**Kick-off memo: 1U rack temperature display panel**

Data-room operators leave unused units open in their racks. Hot exhaust air flows back through them, and nobody sees the temperature at a suspected hot spot. We will make a panel that closes one empty unit and shows that temperature. Plan for 3,000 a year.

**Fit**
- EIA-310, 19 inch, 1U: 482.6 mm panel width, fixing holes 465.1 mm across and 31.75 mm apart for M6, 450 mm clear between posts, 44.45 mm unit height.
- The installer chooses on site whether the panel's front or its back sits level with the posts, without drilling.
- With the front level, at most 10 mm may stand ahead of the posts' front faces, and at most 150 mm behind them with the power plug in.
- Less than 3% of the 450 x 44.45 mm opening may stay open.
- Mass up to 1.5 kg, without any external supply.

**Function**
- Show 0 to 100 °C within 1 °C, in °C or °F as the user selects, readable from 2 m.
- Measure at a point up to 1.5 m from the panel.
- Run from a 120 V AC outlet up to 1.5 m away. No mains voltage inside the panel. The user can switch it off.

**Loads and surroundings**
- Indoors, running all year, in air up to 50 °C.
- 100 N sideways on either end, spread over its height, and a 100 N hand push on the front.
- A 30 N tug on any lead must not reach an electrical connection.
- All wiring enclosed, and exposed metal can be bonded to the rack.
- One person with a screwdriver can remove it without moving neighbouring equipment.

**Shop**

We are a general enclosure maker: cutting, forming, welding, machining and finishing of metal. Regular suppliers cover castings, extrusions, plastics, electronics assembly, printing and catalogue parts.

**Design reasoning**

**What the rack and the room ask for**

The panel is an air barrier first and an instrument second. The hard limits are the 1U envelope, the choice of front or back mounting, and 1.5 kg. The load that shapes the structure is 100 N sideways on an end. The electronics are small: 12 V and 0.6 W, or 50 mA.

**Design decisions**

1. **A closed box, not a flat plate.** A flat plate with the display behind it is lighter. It leaves the wiring bare, though, and can only sit with its face at the posts. A closed box, 439.4 x 95.2 x 43.4 mm, solves both. It needs no vents: 0.6 W over about 0.13 m² at 5 W/m²K warms it by about 1 K.

2. **Separate ears that fit front or rear.** Ears folded from the box would fix the mounting position. Instead each end has eight 4 mm holes, in four columns and two rows at 25 mm pitch, symmetric about mid-depth. An ear uses the front four or the rear four. The columns span 75 mm and leave 10.1 mm to each edge, which sets the depth.

3. **One folded case, closed from below.** Top, front, rear, ends and two bottom lips are one piece of 1 mm DC01 steel. A tray with a lid would put a seam along the face. Here the front has only a 0.5 mm seam and a small open corner at each end. At 1 mm, the case and bottom plate have about 0.139 m² of sheet, or 1.09 kg. At 1.5 mm they would weigh 1.64 kg and break the mass limit.

4. **Ends tied at top and bottom.** An end hung only from its top fold has a lever of 21.2 mm to mid-height. Of the 42 mm it shares with the ear, the corner relief leaves 39.8 mm of fold. The section modulus is 39.8 x 1²/6 = 6.6 mm³, so 100 N gives about 320 MPa. DC01 may yield at 140 MPa. So the bottom plate gets a flange inside each end, and the ear screws clamp ear, end and flange together. Each fold then takes 50 N at 8.7 mm: 66 MPa.

5. **Threads from the sheet itself.** A plain 1 mm sheet gives two turns of M3. Extruded collars give 2.1 mm, four turns, with no loose nuts in a closed box. They are in the plate's flanges, the lips and the earth point.

6. **Ears of 1.5 mm DC01.** Countersunk M3 screws keep the width over their heads to 443.3 mm before coating. Pan heads 2.4 mm high would make it 447.2 mm and leave only 1.4 mm a side between the posts. The countersink is 0.9 mm deep and leaves a 0.6 mm land; in 1 mm sheet only 0.1 mm would remain. With the front level, the rear screws sit in the ends of the long slots, so a push on the front is stopped by steel. With the back level, the screws' clamp must hold it; a slip would end after 2 mm.

7. **Coat counted as a dimension.** Powder adds about 0.065 mm a face. Four coats lie in the height, which becomes 43.66 mm. Each ear flange is three coats short, so the finished width is 482.6 mm.

8. **Three red digits, 14.2 mm high.** At a reading distance of 200 times the digit height they carry 2.8 m. Three digits cover 212 °F. A dark red polycarbonate window hides the unlit segments.

9. **A meter that snaps in from the front.** Screws through the face would show and add work. The ABS housing fills a 71 x 29 mm opening, and its end walls are sprung arms. Going in, each catch moves 1.17 mm. With a 1.8 mm wall and 15.5 mm lever the strain is 1.5 x 1.8 x 1.17/15.5² = 1.3%. Seated, the arms stay bent by 0.4 mm, which takes up variation in sheet and coat. A key allows only the upright position.

10. **Mains stays at the outlet.** A bought adapter supplies 12 V through a 5.5 x 2.1 mm barrel plug. One snap-in rocker switches power, the other selects the unit.

11. **Leads held at the rear wall.** A snap-in bushing squeezes the probe's 2.6 mm lead into a kinked 2.1 mm bore. A small bridge pressed out of the wall beside the jack takes a cable tie round the adapter's cord. We fit this tie at the works: left to the installer it could be forgotten, and a tug would then reach the jack. The bridge stands 40 mm from the jack, which leaves room for a loop of slack 25 mm wide at the plug.

12. **A deliberate earth point.** The ears are coated where the rack screws bear, so those are no dependable bond. An M3 screw with a toothed washer bites on a bare land on the rear wall and takes an earth lead. Ears coated all over would have no sure contact with the box either, so their countersinks stay bare, like the plate's, and the ear screws connect them to its flanges.

**Making 3,000 a year**

- **Case and bottom plate:** turret punch, extrude and tap, deburr, press brake, powder coat. This asks for one bend radius, open corner reliefs and openings clear of the bends. Threads, plate countersinks and the earth land are masked.
- **Ears, 6,000:** laser, press brake, countersink on the mill, tumble, powder coat with the countersinks masked. The ear is symmetric about mid-height, so one shape serves both sides. I estimate that a progressive die would not pay at this number.
- **Meter housing:** injection moulded in V-0 ABS with a straight draw. The catches are cored through the flange, so the mould needs no side slides; the window covers the holes.
- **Window:** cut with a steel-rule die from adhesive-backed sheet.
- **Meter board:** 66 x 27 mm FR4, surface parts and headers behind, digits in front.
- **Bought:** adapter, jack, rockers, digits, 10 kΩ thermistor probe with 1.83 m lead, bushing, crimp plugs, screws, washers and ties.

**Order of assembly**

1. Solder the digits to the board; program and test it.
2. Screw the board into the housing and stick on the window.
3. Snap the meter and both rockers into the case from the front.
4. Fit the jack, its spring washer and nut.
5. Feed in the probe lead and press in the bushing.
6. Solder the harness wires to the jack and rockers. Connect both plugs, supporting the bezel by hand; check display and switches.
7. Fit the earth screw and washer.
8. Raise the bottom plate into place and drive its six flush M3 screws.
9. Screw on the ears, four screws each.
10. Plug in the adapter and tie its cord to the bridge, with the loop of slack at the plug; coil and tie the leads.

**Check against the brief**

| Target | Verdict |
|---|---|
| Rack fit | Met: 482.6 mm wide at nominal coat; 11 x 7 mm slots take M6 at 465.1 x 31.75 mm; 443.6 mm behind the ears, coated, of 450 mm clear; 43.66 mm high of 44.45 mm |
| Front or back level with posts | Met, with the same ears and holes |
| 10 mm ahead | Met: 6.5 mm, at the raised edge of a rocker |
| 150 mm behind | Met: 124 mm to the end of the plug, 146 mm with the cord's loop as drawn, so the cord's length from plug to tie must be fixed before release |
| Under 3% open | Met: about 2%, mostly the 0.79 mm left in the unit height |
| 1.5 kg | Met: about 1.2 kg, of which 1.14 kg is steel |
| 0 to 100 °C within 1 °C | Range met: the probe is rated -50 to 150 °C. Accuracy not shown: whole-degree steps take up to 0.5 °C, and the errors of probe and board must be worked out to fit the rest, then tested |
| °C or °F, off switch | Met by the two rockers |
| Readable from 2 m | Met by digit height; contrast to be tested |
| Probe and outlet at 1.5 m | Met: both leads are 1.83 m; the probe's loses only a short length inside, and the adapter's about 0.1 m in its loop |
| No mains inside | Met: only the adapter's 12 V enters |
| 50 °C all year | To be tested, above all creep of the housing's arms; the adapter's rating at 50 °C must be had from its supplier |
| 100 N sideways | 66 MPa in the folds if the load spreads evenly along the ear's leg; if the two screws nearest the post carry it all, 19 mm of each fold must share it to stay under 140 MPa, which is to be worked out, then tested |
| 100 N on the front | Ears: 100 N x 5.3 mm over 16.3 mm³ gives 33 MPa; slip with the back level, and denting of the face between the openings, to be tested |
| 30 N tug | To be tested; the cord's tie is fitted at the works, with slack left at the plug, so its hold doesn't depend on the installer. The adapter comes away with the panel. Missed for the earth lead: a tug reaches its screw, so a second bridge and tie must be added beside it |
| Wiring enclosed | Met: all single wires but the earth lead lie in the closed box, and only jacketed leads leave it |
| Bonding | Provided for case, bottom plate and ears; the ears' contact, through the bare countersinks and the screws, is to be tested. This adds masking to 6,000 ears |
| Removal with a screwdriver | Met: pull the adapter from its outlet, free the probe and the earth lead, undo four rack screws, draw the panel forward; the adapter, 25 mm thick, follows through the open unit |

**Trade-offs I accept**

- The bottom plate comes off only after the ears, because their screws hold its flanges.
- The ear screws bear on the narrow edges of a slot, so they need a controlled torque.
- The earth lead is an extra step for the installer.
- Only the probe is sealed; the box is for dry rooms.

design.py (build123d, millimetres) builds the pieces and their assembly, and ends with product, the parts list, where each made piece names the folder of its shop programs. Its other words: bodies: what moves as one, the first standing still; joins: how the copies of a body hold; joints: a tree, each at 0 in the pose drawn; holds_by: the pair that keeps a setting, or hand, or load; stops: copies that meet at the end of a range; cables: drawn only; order: each copy with the way it comes from, and how far; show: about six seconds of the product at work; stands: false if it is held, hung or bolted down; mounted: what a wall, door or bench holds; comes_out: pulls right out; in_place: wound, tied or threaded where it sits; yearly: how many are made in a year; spec: the ratings, loads, sizes and flows of such a product; tools: tool points with their payload; unit: two parts of one bought reducer or screw.

FILE: design.py
from math import ceil, cos, radians, sin, sqrt, tan

from build123d import *


# Case
WIDTH, DEPTH, HEIGHT = 439.4, 95.2, 43.4
SHEET, BEND_R, CORNER_R = 1.0, 1.0, 1.5
COAT = 0.065  # powder, on each face; finished, the unit is 43.66 high and 482.6 wide
SEAM = 0.5  # between the ends and the front and rear walls
WALL_W = WIDTH - 2 * (SHEET + SEAM)
WALL_H = HEIGHT - SHEET  # the walls stand on the bottom plate
FACE_Z = SHEET + WALL_H / 2  # middle of the front and rear walls
RELIEF = 2.2  # open corner where two bends meet
LIP, LIP_W = 14.0, 431.0  # turned in under the front and rear walls, and short enough for the plate's flanges to pass
THREAD, COLLAR_H = 3.0, 1.1  # M3 in extruded collars, four turns long
END_PITCH, END_HOLE = 25.0, 4.0  # clearance holes, which take the ears at the front or at the rear
END_YS = [DEPTH / 2 + i * END_PITCH for i in (-1.5, -0.5, 0.5, 1.5)]
END_ZS = [HEIGHT / 2 + i * END_PITCH for i in (-0.5, 0.5)]
METER_CUT = (71.0, 29.0)
ROCKER_CUT = (19.3, 13.1)  # the 19.2 -0.1 x 12.9 +0.15 snap-in opening, with room for the coat
ROCKER_X = 61.0
JACK_X, JACK_HOLE = -90.0, (8.4, 7.4)  # double D: diameter, across flats
BUSHING_X, BUSHING_HOLE = 30.0, (9.6, 8.8)  # double D, 9.5 x 8.7 after coating
BRIDGE_X, BRIDGE = -50.0, (14.0, 4.0, 2.5)  # takes a tie round the adapter's cord
EARTH_X = 120.0  # bonding screw for the rack's earth lead, on a land of bare metal
FIT = 0.3  # a side

# Bottom plate: its flanges stand inside the ends, and the ear screws clamp both together
PLATE_W, PLATE_D, PLATE_H = WIDTH - 2 * (SHEET + 2 * COAT), DEPTH - 2 * (RELIEF + SEAM), 40.5  # the two coats fill the gap at each end
PLATE_PITCH, PLATE_INSET, PLATE_HOLE = 200.0, 9.0, 3.4
PLATE_SCREWS = [(i * PLATE_PITCH, y) for i in (-1, 0, 1) for y in (PLATE_INSET, DEPTH - PLATE_INSET)]
SMALL_HEAD, PLATE_SCREW_L = 4.7, 5.0  # a small head sinks flush within the sheet

RACK_W, RACK_HOLES_X, RACK_HOLES_Z = 482.6, 465.1, 31.75
EAR_T, EAR_BEND_R, EAR_LEG, EAR_CORNER = 1.5, 1.5, 42.0, 1.5
EAR_FLANGE = (RACK_W - WIDTH) / 2 - 3 * COAT
RACK_SLOT, RACK_SLOT_X = (11.0, 7.0), (RACK_HOLES_X - WIDTH) / 2
TEE_W, TEE_BAR = 5.5, 12.0  # the T-shaped middle hole
TEE_X = RACK_SLOT_X + (RACK_SLOT[0] - TEE_W) / 2
LEG_SLOT, LEG_SINK = (31.0, 4.0), 0.9
LEG_SLOT_Y = END_YS[1] - (LEG_SLOT[0] - LEG_SLOT[1]) / 2  # the rear screws seat in the slots' ends
EAR_HEAD, SCREW_L = 6.72, 6.0  # ISO 10642 M3, to the cone's theoretical edge
EAR_SCREW_X = WIDTH / 2 + EAR_T - LEG_SINK + (EAR_HEAD - LEG_SLOT[1]) / 2

# Meter housing and window
BEZEL_W, BEZEL_H, BEZEL_T = 77.0, 36.0, 4.2
FLANGE_T, RAIL, RAIL_R = 2.0, 2.5, 1.5
BOX_W, BOX_H = METER_CUT[0] - 2 * FIT, METER_CUT[1] - 2 * FIT
BOX_D, BOX_WALL, BOX_R, ROOT_R = 7.0, 1.8, 0.8, 0.5
DRAFT, SHUT_OFF = 1.0, 3.0
ARM_ROOT, ARM_TIP, ARM_GAP = 11.0, -8.5, 1.5  # each end wall is a sprung arm
CATCH_W, CATCH, CATCH_LAND = 4.0, 1.1, 0.6
CATCH_Z = (0.85, 1.45)  # root and tip of the slope: the coated sheet holds each arm bent by 0.4
RIB_X, RIB_R, RIB_CRUSH = 22.0, 0.8, 0.03  # the coat adds to the crush
KEY_R, KEY_H = 1.5, 3.0  # a key in a notch of the opening lets the meter in upright only
BOSSES = [(x, 4.0) for x in (-29.0, 29.0)]  # above the middle, so that the board fits one way up
BOSS_D, BOSS_H, PILOT, PILOT_DEPTH = 6.3, 7.6, 2.3, 8.6
BOARD_SCREW_L = 9.5  # ISO 7049 ST2.9
WINDOW_T, WINDOW_R, WINDOW_PLAY = 1.0, 1.0, 0.2
WINDOW_W, WINDOW_H = BEZEL_W - 2 * FIT, BEZEL_H - 2 * (RAIL + WINDOW_PLAY)

# Meter board and its 0.56 inch three-digit LED block
BOARD_W, BOARD_H, BOARD_T, BOARD_R, BOARD_HOLE = 66.0, 27.0, 1.6, 1.0, 3.2
HEADER_X, HEADER_Y, HEADER_PITCH = 25.5, 8.8, 2.5
CRIMP_PLUG, CRIMP_OFFSET, CRIMP_SEAT = (3.3, 4.1, 7.5), -0.5, 1.0  # JST XH housing, less its pitches
# Middle and ways of each header: supply and unit switch share the wide one, so no plug fits another's place
HEADERS = {"harness": (HEADER_X, -HEADER_Y, 4), "probe": (-HEADER_X, -HEADER_Y, 2)}
BLOCK_W, BLOCK_H, BLOCK_T, BLOCK_ROOM = 37.6, 19.0, 8.0, 1.5
PIN_PITCH, PIN_ROWS, PIN_D, PIN_L, PIN_HOLE = 2.54, 15.24, 0.5, 3.0, 0.8
DIGIT_PITCH, DIGIT_STEP, DIGIT_SLANT = 12.7, 6.4, 8.0
BAR_L, BAR_W, BAR_T = 5.6, 1.3, 0.5
READING = {0: "abc", 1: "abcdef"}  # the segments lit at 70 degrees; the dark ones lie flush in the face

# Rocker switches
FRAME_W, FRAME_H, FRAME_T = 21.0, 15.0, 2.0
SWITCH_W, SWITCH_H, SWITCH_D = 18.8, 12.8, 12.5
CLIP_W, CLIP_L, CLIP_CATCH, ROCKER_PLAY = 6.0, 9.0, 0.6, 0.2
CLIP_Z = 1.4  # the clips of switches and bushing slope back to here, to grip any coated sheet
LUG, LUG_PITCH, PIVOT_D = (0.8, 4.8, 8.0), 7.0, 2.0
ROCKER_R, ROCKER_W, ROCKER_SKIRT, TILT = 7.4, 9.3, 2.0, 12.0
DISH_R, DISH_Z = 22.0, 2.8  # the hollow for the finger

# Jack, probe, leads and adapter
JACK_L, JACK_FLANGE, BARREL_D, BARREL_L, PLUG_L = 13.0, 2.0, 5.5, 9.5, 28.0  # 5.5 x 2.1 barrel
JACK_THREAD, JACK_FLATS, JACK_BUSH = 8.0, 7.0, 8.0  # M8 x 1
WASHER_T, TOOTHED_T = 0.5, 0.4  # the spring washer and the toothed washer, pressed flat
BUSHING_L, BUSHING_HEAD, BUSHING_BORE, KINK = 7.0, 3.0, 2.1, 1.5
PROBE_D, PROBE_L = 6.0, 25.0
LEAD_D, WIRE_D, CORD_D = 2.6, 1.3, 2.4
LEAD_HANK, CORD_HANK = (114.0, 52.0, 7, LEAD_D), (90.0, 30.0, 14, 2.0)  # length, width, lobes, pitch of the strands
TIE_R, TIE_W, TIE_T = 4.7, 2.5, 0.8
CABLE_TIE_W, CABLE_TIE_T, CABLE_TIE_HEAD = 2.5, 1.0, (4.5, 4.0, 3.2)
WAIST_Z = TIE_R + TIE_T
ADAPTER_L, ADAPTER_W, ADAPTER_H, ADAPTER_R, ADAPTER_SEAM = 66.0, 42.0, 25.0, 13.0, 33.5
NOSE_X, NOSE_L, NOSE_D, SLEEVE_Y, SLEEVE_L = -11.0, 33.0, 9.0, 31.0, 12.0
BLADE_L, BLADE_W, BLADE_T, BLADE_PITCH = 16.5, 6.35, 1.5, 12.7  # NEMA 1-15P

# Places
UP, DOWN = (Align.CENTER, Align.CENTER, Align.MIN), (Align.CENTER, Align.CENTER, Align.MAX)
BACK, FORE, LEFT, RIGHT, ABOVE, BELOW = (0, 1, 0), (0, -1, 0), (-1, 0, 0), (1, 0, 0), (0, 0, 1), (0, 0, -1)
FRONT = Plane((0, 0, FACE_Z), x_dir=RIGHT, z_dir=FORE)
METER = Plane((0, 0, FACE_Z), x_dir=LEFT, z_dir=BACK).location
BOARD = METER * Pos(0, 0, BOSS_H)
JACK, BUSHING, EARTH = (Pos(x, DEPTH) * METER for x in (JACK_X, BUSHING_X, EARTH_X))
PLUG = JACK * Pos(0, 0, JACK_FLANGE)
PROBE_TURN = Rot(0, 0, 205)
PROBE = Pos(172, -134, PROBE_D / 2) * PROBE_TURN * Rot(0, 90, 0)
LEAD_WAIST = Pos(149, -75, WAIST_Z) * Rot(0, 0, -10)
CORD_WAIST = Pos(-45, DEPTH + 72, WAIST_Z)
CORD_TIE = Pos(BRIDGE_X, DEPTH + BRIDGE[2] - SHEET, FACE_Z)  # on the bridge's inner face
ADAPTER = Pos(-178, DEPTH + 5, 0)


def add_collars(*places):
    """Tapped collars, drawn from the outer face inward."""
    with Locations(*places):
        Cylinder((THREAD + SHEET) / 2, SHEET + COLLAR_H, align=UP)
        Cylinder(THREAD / 2, SHEET + COLLAR_H, align=UP, mode=Mode.SUBTRACT)


def make_case():
    outer_r = BEND_R + SHEET
    with BuildPart() as case:
        # Top, front, rear and lips
        with BuildSketch(Plane.YZ):
            with Locations((DEPTH / 2, FACE_Z)):
                RectangleRounded(DEPTH, WALL_H, outer_r)
                RectangleRounded(DEPTH - 2 * SHEET, WALL_H - 2 * SHEET, BEND_R, mode=Mode.SUBTRACT)
            with Locations((DEPTH / 2, SHEET)):
                Rectangle(DEPTH - 2 * LIP, WALL_H, mode=Mode.SUBTRACT)
        extrude(amount=WALL_W / 2, both=True)
        with Locations((0, DEPTH / 2, SHEET)), GridLocations(WIDTH, 0, 2, 1):
            Box(WIDTH - LIP_W, DEPTH - 2 * RELIEF, 2 * RELIEF, mode=Mode.SUBTRACT)
        with Locations((0, DEPTH / 2, HEIGHT)), GridLocations(WIDTH, 0, 2, 1):
            Box(2 * RELIEF, DEPTH, 2 * RELIEF, mode=Mode.SUBTRACT)
        # Ends, folded down from the top, and the corner reliefs
        with BuildSketch(Plane.XZ):
            with Locations((0, SHEET)):
                RectangleRounded(WIDTH, 2 * WALL_H, outer_r)
                RectangleRounded(WIDTH - 2 * SHEET, 2 * (WALL_H - SHEET), BEND_R, mode=Mode.SUBTRACT)
                Rectangle(WIDTH, WALL_H, align=(Align.CENTER, Align.MAX), mode=Mode.SUBTRACT)
                Rectangle(WIDTH - 2 * RELIEF, 2 * HEIGHT, mode=Mode.SUBTRACT)
        extrude(amount=-DEPTH)
        with Locations((0, DEPTH / 2, HEIGHT)), GridLocations(WIDTH, DEPTH, 2, 2):
            Box(2 * RELIEF, 2 * RELIEF, 2 * RELIEF, mode=Mode.SUBTRACT)
        # The free corners of the ends and the lips
        corners = case.edges().filter_by(lambda edge: abs(edge.length - SHEET) < 0.01)
        lip_corners = corners.filter_by(Axis.Z).filter_by(lambda edge: abs(abs(edge.center().Y - DEPTH / 2) - (DEPTH / 2 - LIP)) < 0.01)
        fillet(corners.filter_by(Axis.X).group_by(Axis.Z)[0] + lip_corners, CORNER_R)
        # Openings for the meter, with a notch for its key from the end holes' punch, and for the rockers
        with BuildSketch(FRONT):
            Rectangle(*METER_CUT)
            with Locations((0, -BOX_H / 2)):
                Circle(END_HOLE / 2)
            with GridLocations(2 * ROCKER_X, 0, 2, 1):
                Rectangle(*ROCKER_CUT)
        extrude(amount=-SHEET, mode=Mode.SUBTRACT)
        # Holes for the ear screws
        with Locations(*[Plane((s * WIDTH / 2, y, z), z_dir=(s, 0, 0)) for s in (-1, 1) for y in END_YS for z in END_ZS]):
            Hole(END_HOLE / 2, SHEET)
        # Holes for the jack and the bushing
        for place, (d, flats) in ((JACK, JACK_HOLE), (BUSHING, BUSHING_HOLE)):
            with BuildSketch(place):
                Circle(d / 2)
                Rectangle(d, flats, mode=Mode.INTERSECT)
            extrude(amount=-SHEET, mode=Mode.SUBTRACT)
        # Tie bridge
        length, width, rise = BRIDGE
        for drop, mode in ((0, Mode.ADD), (SHEET, Mode.SUBTRACT)):
            with BuildSketch(Plane((BRIDGE_X, DEPTH - drop, FACE_Z))):
                Trapezoid(length, rise, 45, align=(Align.CENTER, Align.MIN))
            extrude(amount=width / 2, both=True, mode=mode)
        add_collars(EARTH * Rot(180, 0, 0), *[Pos(x, y, SHEET) for x, y in PLATE_SCREWS])
    return case.part


def make_bottom_plate():
    with BuildPart() as plate:
        with BuildSketch(Plane.XZ):
            with Locations((0, PLATE_H)):
                RectangleRounded(PLATE_W, 2 * PLATE_H, BEND_R + SHEET)
                RectangleRounded(PLATE_W - 2 * SHEET, 2 * (PLATE_H - SHEET), BEND_R, mode=Mode.SUBTRACT)
                Rectangle(PLATE_W, PLATE_H, align=(Align.CENTER, Align.MIN), mode=Mode.SUBTRACT)
        extrude(amount=PLATE_D / 2, both=True)
        fillet(plate.edges().filter_by(Axis.X).group_by(Axis.Z)[-1], CORNER_R)
        with Locations(*[Plane((x, y - DEPTH / 2, 0), z_dir=BELOW) for x, y in PLATE_SCREWS]):
            CounterSinkHole(PLATE_HOLE / 2, SMALL_HEAD / 2, SHEET, counter_sink_angle=90)
        add_collars(*[Plane((s * PLATE_W / 2, y - DEPTH / 2, z), z_dir=(-s, 0, 0)) for s in (-1, 1) for y in END_YS for z in END_ZS])
    return plate.part


def make_ear():
    with BuildPart() as ear:
        with BuildSketch() as section:
            Polygon((0, 0), (EAR_FLANGE, 0), (EAR_FLANGE, EAR_T), (EAR_T, EAR_T), (EAR_T, EAR_LEG), (0, EAR_LEG), align=None)
            fillet(section.vertices().sort_by_distance((EAR_T, EAR_T))[0], EAR_BEND_R)
            fillet(section.vertices().sort_by_distance((0, 0))[0], EAR_BEND_R + EAR_T)
        extrude(amount=HEIGHT / 2, both=True)
        fillet(ear.edges().filter_by(Axis.Y).group_by(Axis.X)[-1] + ear.edges().filter_by(Axis.X).group_by(Axis.Y)[-1], EAR_CORNER)
        # Rack holes
        with BuildSketch(Plane.XZ):
            with Locations((RACK_SLOT_X, 0)):
                SlotOverall(RACK_SLOT[0], TEE_W)
                with GridLocations(0, RACK_HOLES_Z, 1, 2):
                    SlotOverall(*RACK_SLOT)
            with Locations((TEE_X, 0)):
                SlotOverall(TEE_BAR, TEE_W, rotation=90)
        extrude(amount=-EAR_T, mode=Mode.SUBTRACT)
        # Countersunk slots for the ear screws
        with BuildSketch(Plane.YZ):
            with Locations((LEG_SLOT_Y, 0)), GridLocations(0, END_PITCH, 1, 2):
                SlotOverall(*LEG_SLOT)
        extrude(amount=EAR_T, mode=Mode.SUBTRACT)
        chamfer(ear.edges(Select.LAST).group_by(Axis.X)[-1], LEG_SINK)
    return ear.part


def housing_corings():
    """The steel that reaches through the flange to free the arms and form their catches."""
    inner, tip, (near, far) = BOX_W / 2 - BOX_WALL, METER_CUT[0] / 2 + CATCH, CATCH_Z
    with BuildPart() as corings:
        with BuildSketch(Plane.XY.offset(far)):
            with Locations((inner - FIT, ARM_ROOT)):
                Rectangle(tip - inner + 2 * FIT, ARM_ROOT - ARM_TIP + ARM_GAP, align=(Align.MIN, Align.MAX))
        extrude(amount=-far - FLANGE_T, taper=-SHUT_OFF)
        with BuildSketch(Plane.XZ):
            Polygon((0, near), (BOX_W / 2, near), (tip, far), (0, far), align=None)
        extrude(amount=BOX_H / 2, both=True, mode=Mode.SUBTRACT)
        mirror(about=Plane.YZ)
    return corings.part


def housing_pilots():
    taper = PILOT_DEPTH / 2 * tan(radians(DRAFT))
    with BuildPart() as pilots:
        with Locations((0, 0, BOSS_H)), Locations(*BOSSES):
            Cone(PILOT / 2 - taper, PILOT / 2 + taper, PILOT_DEPTH, align=DOWN)
    return pilots.part


def make_meter_housing():
    """z = 0 is the case's face; the box runs back along +z."""
    corings, pilots = housing_corings(), housing_pilots()
    with BuildPart() as housing:
        # Bezel: a flange with a rail above and below the window
        with BuildSketch():
            Rectangle(BEZEL_W, BEZEL_H)
        extrude(amount=-BEZEL_T, taper=DRAFT)
        fillet(housing.edges().filter_by(Axis.X).group_by(Axis.Z)[0], RAIL_R)
        with BuildSketch(Plane.XY.offset(-FLANGE_T)):
            Rectangle(BEZEL_W, BEZEL_H - 2 * RAIL)
        extrude(amount=-BEZEL_T, taper=-DRAFT, mode=Mode.SUBTRACT)
        # Opening for the digits
        with BuildSketch():
            RectangleRounded(BLOCK_W + BLOCK_ROOM, BLOCK_H + BLOCK_ROOM, BOX_R)
        extrude(amount=-FLANGE_T, taper=-DRAFT, mode=Mode.SUBTRACT)
        # Box
        with BuildSketch():
            RectangleRounded(BOX_W, BOX_H, BOX_R + BOX_WALL)
        extrude(amount=BOX_D, taper=DRAFT)
        with BuildSketch():
            RectangleRounded(BOX_W - 2 * BOX_WALL, BOX_H - 2 * BOX_WALL, BOX_R)
        extrude(amount=BOX_D, taper=-DRAFT, mode=Mode.SUBTRACT)
        # Bosses for the board
        with BuildSketch():
            with Locations(*BOSSES):
                Circle(BOSS_D / 2)
        extrude(amount=BOSS_H, taper=DRAFT)
        fillet(housing.edges(Select.LAST).filter_by(GeomType.CIRCLE).group_by(Axis.Z)[0], ROOT_R)
        add(pilots, mode=Mode.SUBTRACT)
        # Crush ribs and key
        with GridLocations(2 * RIB_X, METER_CUT[1] + 2 * (RIB_CRUSH - RIB_R), 2, 2):
            Cone(RIB_R, RIB_R / 4, BOX_D, align=UP)
        with Locations((0, -BOX_H / 2)):
            Cone(KEY_R, KEY_R - 0.5, KEY_H, align=UP)
        # Arms, with catches that bear behind the sheet
        with BuildSketch(Plane.XZ.offset(-ARM_TIP)):
            root, tip, land = BOX_W / 2 - FIT, METER_CUT[0] / 2 + CATCH, CATCH_Z[1] + CATCH_LAND
            Polygon((root, 0), (tip, 0), (tip, land), (root, BOX_D), align=None)
            mirror(about=Plane.YZ)
        extrude(amount=-CATCH_W)
        with BuildSketch(Plane.XY.offset(CATCH_Z[0])):
            with Locations((0, ARM_TIP - ARM_GAP / 2)):
                Rectangle(BEZEL_W, ARM_GAP)
        extrude(amount=BOX_D, taper=-DRAFT, mode=Mode.SUBTRACT)
        add(corings, mode=Mode.SUBTRACT)
    return housing.part


def make_window():
    """A red filter with a clear adhesive back, laid on the flange between the rails."""
    with BuildPart() as window:
        with BuildSketch():
            RectangleRounded(WINDOW_W, WINDOW_H, WINDOW_R)
        extrude(amount=WINDOW_T)
    return window.part


def make_meter_board():
    with BuildPart() as board:
        with BuildSketch():
            RectangleRounded(BOARD_W, BOARD_H, BOARD_R)
        extrude(amount=BOARD_T)
        with Locations(*BOSSES):
            Hole(BOARD_HOLE / 2)
        with GridLocations(PIN_PITCH, PIN_ROWS, 6, 2):
            Hole(PIN_HOLE / 2)
    return board.part


def bar_places():
    """Where the lit segments lie in the face of the block, whose digits are -1, 0 and 1."""
    grid = {"a": (0, 2), "b": (1, 1), "c": (1, -1), "d": (0, -2), "e": (-1, -1), "f": (-1, 1), "g": (0, 0)}
    lean, half = tan(radians(DIGIT_SLANT)), DIGIT_STEP / 2
    return [Pos(digit * DIGIT_PITCH + (i + j * lean) * half, j * half, BLOCK_T - BAR_T) * Rot(0, 0, 90 - DIGIT_SLANT if i else 0)
            for digit, names in READING.items() for i, j in map(grid.get, names)]


def make_segment():
    with BuildPart() as bar:
        with BuildSketch():
            Rectangle(BAR_L - BAR_W, BAR_W)
            with GridLocations(BAR_L - BAR_W, 0, 2, 1):
                RegularPolygon(BAR_W / 2, 4)
        extrude(amount=BAR_T)
    return bar.part


def make_digit_block():
    bar = make_segment()
    with BuildPart() as block:
        Box(BLOCK_W, BLOCK_H, BLOCK_T, align=UP)
        with Locations(*bar_places()):
            add(bar, mode=Mode.SUBTRACT)
        with GridLocations(PIN_PITCH, PIN_ROWS, 6, 2):
            Cylinder(PIN_D / 2, PIN_L, align=DOWN)
    return block.part


def make_switch_body():
    floor = ROCKER_SKIRT * cos(radians(TILT)) + sqrt(ROCKER_R**2 - ROCKER_SKIRT**2) * sin(radians(TILT))
    with BuildPart() as body:
        with BuildSketch():
            RectangleRounded(FRAME_W, FRAME_H, 0.8)
        extrude(amount=FRAME_T)
        chamfer(body.edges().group_by(Axis.Z)[-1], 0.5)
        Box(SWITCH_W, SWITCH_H, SWITCH_D, align=DOWN)
        # Clips
        with BuildSketch(Plane.XZ):
            edge = ROCKER_CUT[0] / 2
            Polygon((SWITCH_W / 2, -SHEET), (SWITCH_W / 2, -CLIP_L), (edge + CLIP_CATCH, -CLIP_Z), (edge, -SHEET), align=None)
            mirror(about=Plane.YZ)
        extrude(amount=CLIP_W / 2, both=True)
        # The well, whose floor stops the rocker both ways, and the pivot holes
        with Locations((0, 0, -floor)):
            Box(2 * (ROCKER_R + ROCKER_PLAY), ROCKER_W + 2 * ROCKER_PLAY, SWITCH_D, align=UP, mode=Mode.SUBTRACT)
        Cylinder(PIVOT_D / 2 + 0.05, ROCKER_W + PIVOT_D + 2 * ROCKER_PLAY, rotation=(90, 0, 0), mode=Mode.SUBTRACT)
        with Locations((0, 0, -SWITCH_D), (-LUG_PITCH, 0, -SWITCH_D)):
            Box(*LUG, align=DOWN)
    return body.part

def make_rocker():
    with BuildPart() as rocker:
        with BuildSketch(Plane.XZ):
            Circle(ROCKER_R)
            with Locations((0, -ROCKER_SKIRT)):
                Rectangle(2 * ROCKER_R, ROCKER_R, align=(Align.CENTER, Align.MAX), mode=Mode.SUBTRACT)
            with Locations((0, DISH_Z + DISH_R)):
                Circle(DISH_R, mode=Mode.SUBTRACT)
        extrude(amount=ROCKER_W / 2, both=True)
        Cylinder(PIVOT_D / 2, ROCKER_W + PIVOT_D, rotation=(90, 0, 0))
    return rocker.part


def make_jack():
    with BuildPart() as jack:
        Cylinder(JACK_THREAD / 2, JACK_BUSH, align=DOWN)
        Box(JACK_THREAD, JACK_FLATS, JACK_BUSH, align=DOWN, mode=Mode.INTERSECT)
        Cylinder(5, JACK_FLANGE, align=UP)
        Cylinder(3.25, JACK_L, align=DOWN)
        with Locations((0, 0, JACK_FLANGE)):
            Hole(BARREL_D / 2 + 0.05, BARREL_L + 0.5)
        Cylinder(1, 8, align=DOWN)  # centre pin, plus
    return jack.part

def make_jack_nut():
    with BuildPart() as nut:
        with BuildSketch():
            RegularPolygon(6.5, 6, major_radius=False)
        extrude(amount=4)
        Hole(JACK_THREAD / 2)
    return nut.part


def make_jack_washer():
    with BuildPart() as washer:
        Cylinder(8, WASHER_T, align=UP)
        Hole(4.2)
    return washer.part


def make_toothed_washer():
    with BuildPart() as washer:
        Cylinder(3, TOOTHED_T, align=UP)
        Hole(1.6)
        with PolarLocations(3, 6):
            Box(1.4, 1.2, TOOTHED_T, align=UP, mode=Mode.SUBTRACT)
    return washer.part


def make_crimp_plug(ways):
    with BuildPart() as plug:
        with Locations((0, CRIMP_OFFSET, 0)):
            Box(CRIMP_PLUG[0] + (ways - 1) * HEADER_PITCH, *CRIMP_PLUG[1:], align=UP)
        with GridLocations(HEADER_PITCH, 0, ways, 1):
            Box(0.6, 0.6, 6.2, align=UP, mode=Mode.SUBTRACT)  # sockets for the header's pins
    return plug.part


def make_bushing():
    """The coated hole holds its two hinged halves shut, and they pinch the lead in a kink; drawn whole."""
    edge, neck, flats = BUSHING_HOLE[0] / 2, BUSHING_HOLE[0] / 2 - COAT, BUSHING_HOLE[1] - 2 * COAT
    with BuildPart() as bushing:
        with BuildSketch(Plane.XZ):
            Polygon((0, 0), (0, -BUSHING_L), (neck - 0.7, -BUSHING_L), (edge + CLIP_CATCH, -CLIP_Z), (neck, -SHEET), (neck, 0), align=None)
        revolve()
        Box(2 * flats, flats, BUSHING_L, align=DOWN, mode=Mode.INTERSECT)
        Cylinder(edge + 1.5, BUSHING_HEAD, align=UP)
        chamfer(bushing.edges().sort_by(Axis.Z)[-1], 1)
        for y, z in ((0, BUSHING_HEAD), (0, 0), (KINK, -BUSHING_L / 2), (0, -BUSHING_L)):
            with BuildSketch(Plane((0, y, z))):
                Circle(BUSHING_BORE / 2)
        loft(ruled=True, mode=Mode.SUBTRACT)
    return bushing.part


def make_probe():
    with BuildPart() as probe:
        Cylinder(PROBE_D / 2, PROBE_L, align=UP)
        fillet(probe.edges().sort_by(Axis.Z)[-1], 2.5)
        fillet(probe.edges().sort_by(Axis.Z)[0], 0.8)
    return probe.part


def make_twist_tie():
    with BuildPart() as tie:
        Cylinder(TIE_R + TIE_T, TIE_W)
        Cylinder(TIE_T, TIE_R + 3.5, rotation=(-90, 0, 0), align=UP)  # the twisted ends
        Hole(TIE_R)
    return tie.part


def make_cable_tie():
    """Drawn closed round the bridge and the adapter's cord; y = 0 is the bridge's inner face."""
    loop, width = SHEET + CORD_D, BRIDGE[1]
    with BuildPart() as tie:
        with BuildSketch(Plane.YZ):
            with Locations((loop / 2, 0)):
                RectangleRounded(loop + 2 * CABLE_TIE_T, width + 2 * CABLE_TIE_T, CABLE_TIE_T)
                Rectangle(loop, width, mode=Mode.SUBTRACT)
        extrude(amount=CABLE_TIE_W / 2, both=True)
        with Locations((0, loop / 2, width / 2)):
            Box(*CABLE_TIE_HEAD, align=UP)
    return tie.part


def make_adapter():
    """The blades point along +y, and the cord leaves along +x."""
    with BuildPart() as adapter:
        with BuildSketch() as plan:
            Rectangle(ADAPTER_L, ADAPTER_W, align=(Align.CENTER, Align.MIN))
            fillet(plan.vertices().group_by(Axis.Y)[0], ADAPTER_R)
        extrude(amount=ADAPTER_H)
        fillet(adapter.edges().filter_by(Plane.XY), 1)
        # Seam of the two shells
        with BuildSketch(Plane((0, ADAPTER_SEAM, ADAPTER_H / 2), x_dir=RIGHT, z_dir=BACK)):
            Rectangle(ADAPTER_L, ADAPTER_H)
            RectangleRounded(ADAPTER_L - 0.6, ADAPTER_H - 0.6, 0.7, mode=Mode.SUBTRACT)
        extrude(amount=0.4, mode=Mode.SUBTRACT)
        with Locations((NOSE_X, ADAPTER_W, ADAPTER_H / 2)):
            Box(NOSE_L, 2 * NOSE_D, ADAPTER_H - 4)
        # Ribbed sleeve
        with Locations(Plane((ADAPTER_L / 2, SLEEVE_Y, ADAPTER_H / 2), x_dir=BACK, z_dir=RIGHT)):
            Box(16, 12, 2)
            Cone(3.5, 2.2, SLEEVE_L, align=UP)
            with Locations(*[(0, 0, n * SLEEVE_L / 4) for n in (1, 2, 3)]):
                Cone(4, 3.6, 1.5, align=UP)
    return adapter.part


def make_blade():
    with BuildPart() as blade:
        with BuildSketch(Plane.YZ):
            Rectangle(BLADE_L, BLADE_W, align=(Align.MIN, Align.CENTER))
            with Locations((11.8, 0)):
                Circle(1.6, mode=Mode.SUBTRACT)
        extrude(amount=BLADE_T / 2, both=True)
    return blade.part


def make_barrel_plug():
    with BuildPart() as plug:
        Cone(4.75, 3.5, PLUG_L, align=UP)
        with Locations(*[(0, 0, PLUG_L - 2 * n) for n in (1, 2, 3)]):  # grooves of the bend relief
            Cylinder(4.75, 0.8, mode=Mode.SUBTRACT)
            Cylinder(3, 0.8)
        Cylinder(BARREL_D / 2, BARREL_L, align=DOWN)
        Cylinder(1.05, BARREL_L, align=DOWN, mode=Mode.SUBTRACT)
    return plug.part


def make_flat_screw(head, length, cross=False):
    with BuildPart() as screw:
        Cone(THREAD / 2, head / 2, (head - THREAD) / 2, align=DOWN)
        Cylinder(THREAD / 2, length, align=DOWN)
        with BuildSketch():
            if cross:
                with PolarLocations(0, 2, angular_range=180):
                    Rectangle(2.4, 0.6)
            else:
                RegularPolygon(1, 6, major_radius=False)
        extrude(amount=-1.1, mode=Mode.SUBTRACT)
    return screw.part


def make_pan_screw(d, length):
    with BuildPart() as screw:
        Cylinder(2.8, 2.4, align=UP)
        fillet(screw.edges().sort_by(Axis.Z)[-1], 1.2)
        Cylinder(d / 2, length, align=DOWN)
    return screw.part


if __name__ == "__main__":
    ear, body, rocker, segment = make_ear(), make_switch_body(), make_rocker(), make_segment()
    blade, tie, board_screw = make_blade(), make_twist_tie(), make_pan_screw(2.9, BOARD_SCREW_L)
    ear_screw, plate_screw = make_flat_screw(EAR_HEAD, SCREW_L), make_flat_screw(SMALL_HEAD, PLATE_SCREW_L, cross=True)
    plugs = {name: Pos(x, y, BOARD_T + CRIMP_SEAT) * make_crimp_plug(ways) for name, (x, y, ways) in HEADERS.items()}
    digits = FRONT.offset(-BOSS_H).location
    power, unit = FRONT.location * Pos(-ROCKER_X, 0), FRONT.location * Pos(ROCKER_X, 0)
    assembly = Compound(children=[
        Location() * make_case(),  # Case-1
        Location((0, DEPTH / 2, 0)) * make_bottom_plate(),  # Bottom plate-1
        *[Location((x, y, 0), (180, 0, 0)) * plate_screw for x, y in PLATE_SCREWS],  # Plate screw
        Location((-WIDTH / 2, 0, HEIGHT / 2), (0, 180, 0)) * ear,  # Ear-1
        Location((WIDTH / 2, 0, HEIGHT / 2)) * ear,  # Ear-2
        *[Location((s * EAR_SCREW_X, y, z), (0, s * 90, 0)) * ear_screw for s in (-1, 1) for y in END_YS[:2] for z in END_ZS],  # Ear screw
        METER * make_meter_housing(),  # Meter housing-1
        FRONT.offset(FLANGE_T).location * make_window(),  # Window-1
        BOARD * make_meter_board(),  # Meter board-1
        *[BOARD * Pos(x, y, BOARD_T) * board_screw for x, y in BOSSES],  # Board screw
        BOARD * plugs["harness"],  # Harness plug-1
        BOARD * plugs["probe"],  # Crimp plug-1
        digits * make_digit_block(),  # Digit block-1
        *[digits * place * segment for place in bar_places()],  # Lit LED segment
        power * body,  # Power switch-1
        power * Rot(0, -TILT, 0) * rocker,  # Power rocker-1
        unit * body,  # Unit switch-1
        unit * Rot(0, -TILT, 0) * rocker,  # Unit rocker-1
        JACK * make_jack(),  # DC jack-1
        JACK * Pos(0, 0, -SHEET - WASHER_T) * make_jack_washer(),  # Jack spring washer-1
        JACK * Pos(0, 0, -SHEET - WASHER_T) * Rot(180, 0, 0) * make_jack_nut(),  # Jack nut-1
        BUSHING * make_bushing(),  # Strain relief bushing-1
        EARTH * make_toothed_washer(),  # Toothed washer-1
        EARTH * Pos(0, 0, TOOTHED_T) * make_pan_screw(THREAD, SCREW_L),  # Earth screw-1
        PROBE * make_probe(),  # Temperature probe-1
        *[waist * Rot(90, 90, 0) * tie for waist in (LEAD_WAIST, CORD_WAIST)],  # Twist tie
        CORD_TIE * make_cable_tie(),  # Cable tie-1
        ADAPTER * make_adapter(),  # Wall adapter-1
        *[ADAPTER * Pos(NOSE_X + s * BLADE_PITCH / 2, ADAPTER_W + NOSE_D, ADAPTER_H / 2) * blade for s in (-1, 1)],  # Adapter blade
        PLUG * make_barrel_plug(),  # Barrel plug-1
    ])


def copies(name, count):
    return [f"{name}-{n}" for n in range(1, count + 1)]


def at(place, *point):
    return tuple((place * Pos(*point)).position)


def cable(d, finish, *points, start="frame"):
    """A cable through (point, direction) pairs; its first point lies on the body start."""
    return {"d": d, "finish": finish, "through": [["frame" if k else start, point, way] for k, (point, way) in enumerate(points)]}


def hank(waist, length, width, lobes, d):
    """A lead laid in figures of eight through its tied waist, which it enters from the right."""
    points, side = [], ceil(sqrt(lobes + 1))
    for k in range(lobes + 1):
        out, middle = (-1) ** (k + 1), (side - 1) / 2
        points.append(((0, (k % side - middle) * d, (k // side - middle) * d), (out, 0, 0)))
        if k < lobes:
            reach, half, z = out * (length / 2 - k % 3 * d), width / 2 - k // 2 % 2 * 2 * d, (0.6 + k // 2) * d - WAIST_Z
            points += [((0.65 * reach, -half, z), (out, 0, 0)), ((reach, 0, z), BACK), ((0.65 * reach, half, z), (-out, 0, 0))]
    return [(at(waist, *point), at(Rot(*waist.orientation), *way)) for point, way in points]


def header(name, pin):
    """Where a wire enters the crimp plug on a board header, counting its pins from 1."""
    x, y, ways = HEADERS[name]
    return at(BOARD, x + (pin - (ways + 1) / 2) * HEADER_PITCH, y, BOARD_T + CRIMP_SEAT + CRIMP_PLUG[2])


def lug(side, number):
    return (side * ROCKER_X - number * LUG_PITCH, SWITCH_D + LUG[2], FACE_Z)


SWITCH = {"bought": "snap-in rocker switch 21 x 15, SPST, 6 A", "material": "PA6", "finish": "black plastic"}
DISPLAY = {"bought": "three-digit seven-segment display, 14.2 mm, red, common cathode, 0.1 W", "material": "PC"}
SUPPLY = {"bought": "wall adapter 120 V AC to 12 V DC 6 W, with 1.83 m two-core cord and 5.5 x 2.1 barrel plug"}
CRIMPED = {"material": "PA6", "finish": "white plastic"}
PAINTED = {"material": "steel DC01", "finish": "#222226 paint"}
SPLIT = (5, 42, 16)  # behind a slack bend, the probe's lead is stripped to its two cores

product = {
    "name": "1U rack temperature display panel",
    "yearly": 3000,
    "pieces": {
        "Case": {"folder": "case", **PAINTED},
        "Bottom plate": {"folder": "bottom_plate", **PAINTED},
        "Ear": {"folder": "ear", **PAINTED},
        "Meter housing": {"folder": "meter_housing", "material": "ABS V0", "finish": "black plastic"},
        "Window": {"folder": "window", "material": "PC", "finish": "dark red clear"},
        "Meter board": {"folder": "meter_board", "material": "FR4", "finish": "green plastic"},
        "Plate screw": {"bought": "countersunk screw M3x5 with 4.7 mm small head", "material": "steel", "finish": "blackened steel", "grams": 0.3,
                        "threads": [{"male": True, "d": THREAD, "pitch": 0.5, "from": [0, 0, (THREAD - SMALL_HEAD) / 2], "to": [0, 0, -PLATE_SCREW_L]}]},
        "Ear screw": {"bought": "ISO10642 M3x6", "finish": "blackened steel"},
        "Board screw": {"bought": "TAPPING 2.9x9.5", "finish": "blackened steel"},
        "Digit block": {**DISPLAY, "finish": "black plastic", "grams": 6},
        "Lit LED segment": {**DISPLAY, "finish": "#ff2a20 plastic", "grams": 0.01},
        "Power switch": {**SWITCH, "grams": 3},
        "Power rocker": {**SWITCH, "grams": 1},
        "Unit switch": {**SWITCH, "grams": 3},
        "Unit rocker": {**SWITCH, "grams": 1},
        "DC jack": {"bought": "panel DC jack 5.5 x 2.1, 2 A, M8 x 1 bush with two flats", "material": "PA6", "finish": "black plastic", "grams": 2,
                    "threads": [{"male": True, "d": JACK_THREAD, "pitch": 1, "from": [0, 0, 0], "to": [0, 0, -JACK_BUSH]}]},
        "Jack spring washer": {"bought": "DIN137 M8"},
        "Jack nut": {"bought": "ISO4035 M8x1"},  # with the fine pitch it is sold as ISO 8675
        "Harness plug": {"bought": "four-pin crimp plug JST XHP-4, 3 A, with tinned contacts", **CRIMPED, "grams": 0.4},
        "Crimp plug": {"bought": "two-pin crimp plug JST XHP-2, 3 A, with tinned contacts", **CRIMPED, "grams": 0.2},
        "Earth screw": {"bought": "ISO7045 M3x6", "finish": "zinc steel"},
        "Toothed washer": {"bought": "toothed lock washer DIN 6797 A 3.2", "material": "spring steel", "finish": "zinc steel", "grams": 0.05},
        "Strain relief bushing": {"bought": "snap-in strain relief bushing for 2.6 mm round cord, in a 9.5 x 8.7 double-D hole",
                                  "material": "PA6", "finish": "black plastic", "grams": 0.7},
        "Temperature probe": {"bought": "NTC thermistor probe 10k 1%, 6 x 25, -50 to 150 C, with 1.83 m two-core lead in a round 2.6 mm silicone jacket",
                              "material": "silicone", "finish": "black plastic", "grams": 2},
        "Twist tie": {"bought": "twist tie", "material": "PVC", "finish": "black plastic", "grams": 0.2},
        "Cable tie": {"bought": "cable tie 2.5 x 100, cut off at the head", "material": "PA6", "finish": "black plastic", "grams": 0.2},
        "Wall adapter": {**SUPPLY, "material": "PC V0", "finish": "black plastic", "grams": 60},
        "Adapter blade": {**SUPPLY, "material": "brass", "finish": "nickel", "grams": 1.2},
        "Barrel plug": {**SUPPLY, "material": "PVC", "finish": "black plastic", "grams": 4},
    },
    "bodies": {"frame": ["Case-1"], "power rocker": ["Power rocker-1"], "unit rocker": ["Unit rocker-1"], "plug": ["Barrel plug-1"]},
    "joins": [
        ["Meter housing-1", "Case-1", "snap"], ["Window-1", "Meter housing-1", "glue"], ["Digit block-1", "Meter board-1", "solder"],
        ["Power switch-1", "Case-1", "snap"], ["Unit switch-1", "Case-1", "snap"], ["Strain relief bushing-1", "Case-1", "snap"],
    ],
    "joints": [
        {"name": "power", "type": "hinge", "on": "frame", "moves": "power rocker", "at": [-ROCKER_X, 0, FACE_Z], "axis": ABOVE,
         "range": [0, 2 * TILT], "holds_by": ["Power rocker-1", "Power switch-1"]},
        {"name": "unit", "type": "hinge", "on": "frame", "moves": "unit rocker", "at": [ROCKER_X, 0, FACE_Z], "axis": ABOVE,
         "range": [0, 2 * TILT], "holds_by": ["Unit rocker-1", "Unit switch-1"]},
        {"name": "unplug", "type": "turn-slide", "on": "frame", "moves": "plug", "at": [JACK_X, DEPTH, FACE_Z], "axis": BACK,
         "range": [0, 12], "comes_out": True, "holds_by": ["Barrel plug-1", "DC jack-1"]},
    ],
    "stops": [{"joint": name.lower(), "at": angle, "between": [f"{name} rocker-1", f"{name} switch-1"]}
              for name in ("Power", "Unit") for angle in (0, 2 * TILT)],
    "cables": [
        # Plus from the jack through the power switch to the board, and minus back
        cable(WIRE_D, "red plastic", (at(JACK, 0, 0, -JACK_L), FORE), ((-98, 52, 16), FORE), (lug(-1, 1), FORE)),
        cable(WIRE_D, "red plastic", (lug(-1, 0), BACK), ((-44, 38, 18), RIGHT), (header("harness", 1), FORE)),
        cable(WIRE_D, "black plastic", (at(JACK, -2.4, 0, -JACK_L), FORE), ((-55, 55, 16), RIGHT), (header("harness", 2), FORE)),
        # Unit switch
        cable(WIRE_D, "yellow plastic", (lug(1, 1), BACK), ((20, 36, 30), LEFT), ((-24, 36, 24), (-1, -0.5, -0.5)), (header("harness", 3), FORE)),
        cable(WIRE_D, "black plastic", (lug(1, 0), BACK), ((22, 42, 30), LEFT), ((-27, 42, 26), (-1, -0.5, -0.5)), (header("harness", 4), FORE)),
        # Probe
        *[cable(WIRE_D, "black rubber", (header("probe", pin), BACK), (SPLIT, LEFT)) for pin in (1, 2)],
        cable(LEAD_D, "black rubber", (SPLIT, LEFT), ((-10, 54, 16), BACK), ((12, 67, 19), RIGHT), (at(BUSHING, 0, 0, -BUSHING_L), BACK),
              (at(BUSHING, 0, KINK, -BUSHING_L / 2), BACK), (at(BUSHING, 0, 0, BUSHING_HEAD), BACK), ((75, 136, LEAD_D / 2), RIGHT),
              ((190, 124, LEAD_D / 2), (1, -0.4, 0)), ((239, 73, LEAD_D / 2), (0.5, -1, 0)), ((258, 20, LEAD_D / 2), FORE),
              ((239, -13, LEAD_D / 2), (-1, -0.7, 0)), ((190, -42, LEAD_D / 2), (-1, -0.6, 0)), *hank(LEAD_WAIST, *LEAD_HANK),
              ((185, -58, 12), (1, -0.1, 0)), ((203, -90, 12), FORE), ((192, -118, 4), (-0.7, -1, -0.1)), (at(PROBE, 0, 0, 0), at(PROBE_TURN, *RIGHT))),
        # Adapter
        cable(CORD_D, "black rubber", (at(PLUG, 0, 0, PLUG_L), BACK), ((-77.5, 146, FACE_Z), RIGHT), ((-65, 121, FACE_Z), FORE),  # slack
              (at(CORD_TIE, 0, SHEET + CORD_D / 2, 0), RIGHT), ((-20, 138, CORD_D / 2), RIGHT),
              ((8, 155, 4), BACK), *hank(CORD_WAIST, *CORD_HANK), ((-100, 158, 13), (-1, -0.6, 0)),
              (at(ADAPTER, ADAPTER_L / 2 + SLEEVE_L, SLEEVE_Y, ADAPTER_H / 2), LEFT), start="plug"),
    ],
    "order": [
        {"put": ["Case-1"]},
        {"group": "meter", "steps": [
            {"put": ["Meter housing-1"]},
            {"group": "display", "steps": [{"put": ["Meter board-1"]},
                                           {"put": ["Digit block-1", *copies("Lit LED segment", 9)], "from": FORE, "travel": 15}]},
            {"put": ["@display"], "from": BACK, "travel": 30},
            {"put": copies("Board screw", 2), "from": BACK, "travel": 30},
            {"put": ["Window-1"], "from": FORE, "travel": 10}]},
        {"put": ["@meter"], "from": FORE, "travel": 30},
        {"put": ["Power switch-1", "Power rocker-1"], "from": FORE, "travel": 30},
        {"put": ["Unit switch-1", "Unit rocker-1"], "from": FORE, "travel": 30},
        {"put": ["DC jack-1"], "from": BACK, "travel": 20},
        {"put": ["Jack spring washer-1"], "path": [[0, -20, 0], [0, 0, -40]]},
        {"put": ["Jack nut-1"], "path": [[0, -20, 0], [0, 0, -40]]},
        {"put": ["Temperature probe-1"], "from": ABOVE, "travel": 20},  # its lead goes in through the rear hole, plug first
        {"put": ["Strain relief bushing-1"], "from": BACK, "travel": 15},
        {"put": ["Harness plug-1", "Crimp plug-1"], "path": [[0, 15, 0], [0, 0, -40]]},
        {"put": ["Toothed washer-1"], "from": BACK, "travel": 15},
        {"put": ["Earth screw-1"], "from": BACK, "travel": 15},
        {"put": ["Bottom plate-1"], "from": BELOW, "travel": 50},
        {"put": copies("Plate screw", 6), "from": BELOW, "travel": 15},
        {"put": ["Ear-1"], "from": LEFT, "travel": 20},
        {"put": copies("Ear screw", 8)[:4], "from": LEFT, "travel": 30},
        {"put": ["Ear-2"], "from": RIGHT, "travel": 20},
        {"put": copies("Ear screw", 8)[4:], "from": RIGHT, "travel": 30},
        {"put": ["Wall adapter-1", *copies("Adapter blade", 2), "Barrel plug-1"], "from": BACK, "travel": 30},
        {"put": ["Cable tie-1", *copies("Twist tie", 2)], "in_place": "tied"},
    ],
    "show": [
        {"light": True, "seconds": 1}, {"move": {"power": 2 * TILT}, "seconds": 0.5}, {"light": False, "seconds": 1},
        {"move": {"power": 0}, "seconds": 0.5}, {"light": True, "seconds": 1},
        {"move": {"unit": 2 * TILT}, "seconds": 1}, {"move": {"unit": 0}, "seconds": 1},
    ],
    "stands": False,
    "mounted": ["Ear-1", "Ear-2", "Wall adapter-1"],
    # The grams leave out the adapter; a swap undoes the rack's own four screws, which are not drawn
    "spec": {"volts": 12, "watts": 0.6, "grams": 1120, "size": [WIDTH + 2 * EAR_FLANGE, None, HEIGHT],
             "mates": [["Ear-1", "rack 19 1U"]], "swap": {"pull": FORE, "grip": "Ear-1", "tools": True}},
}
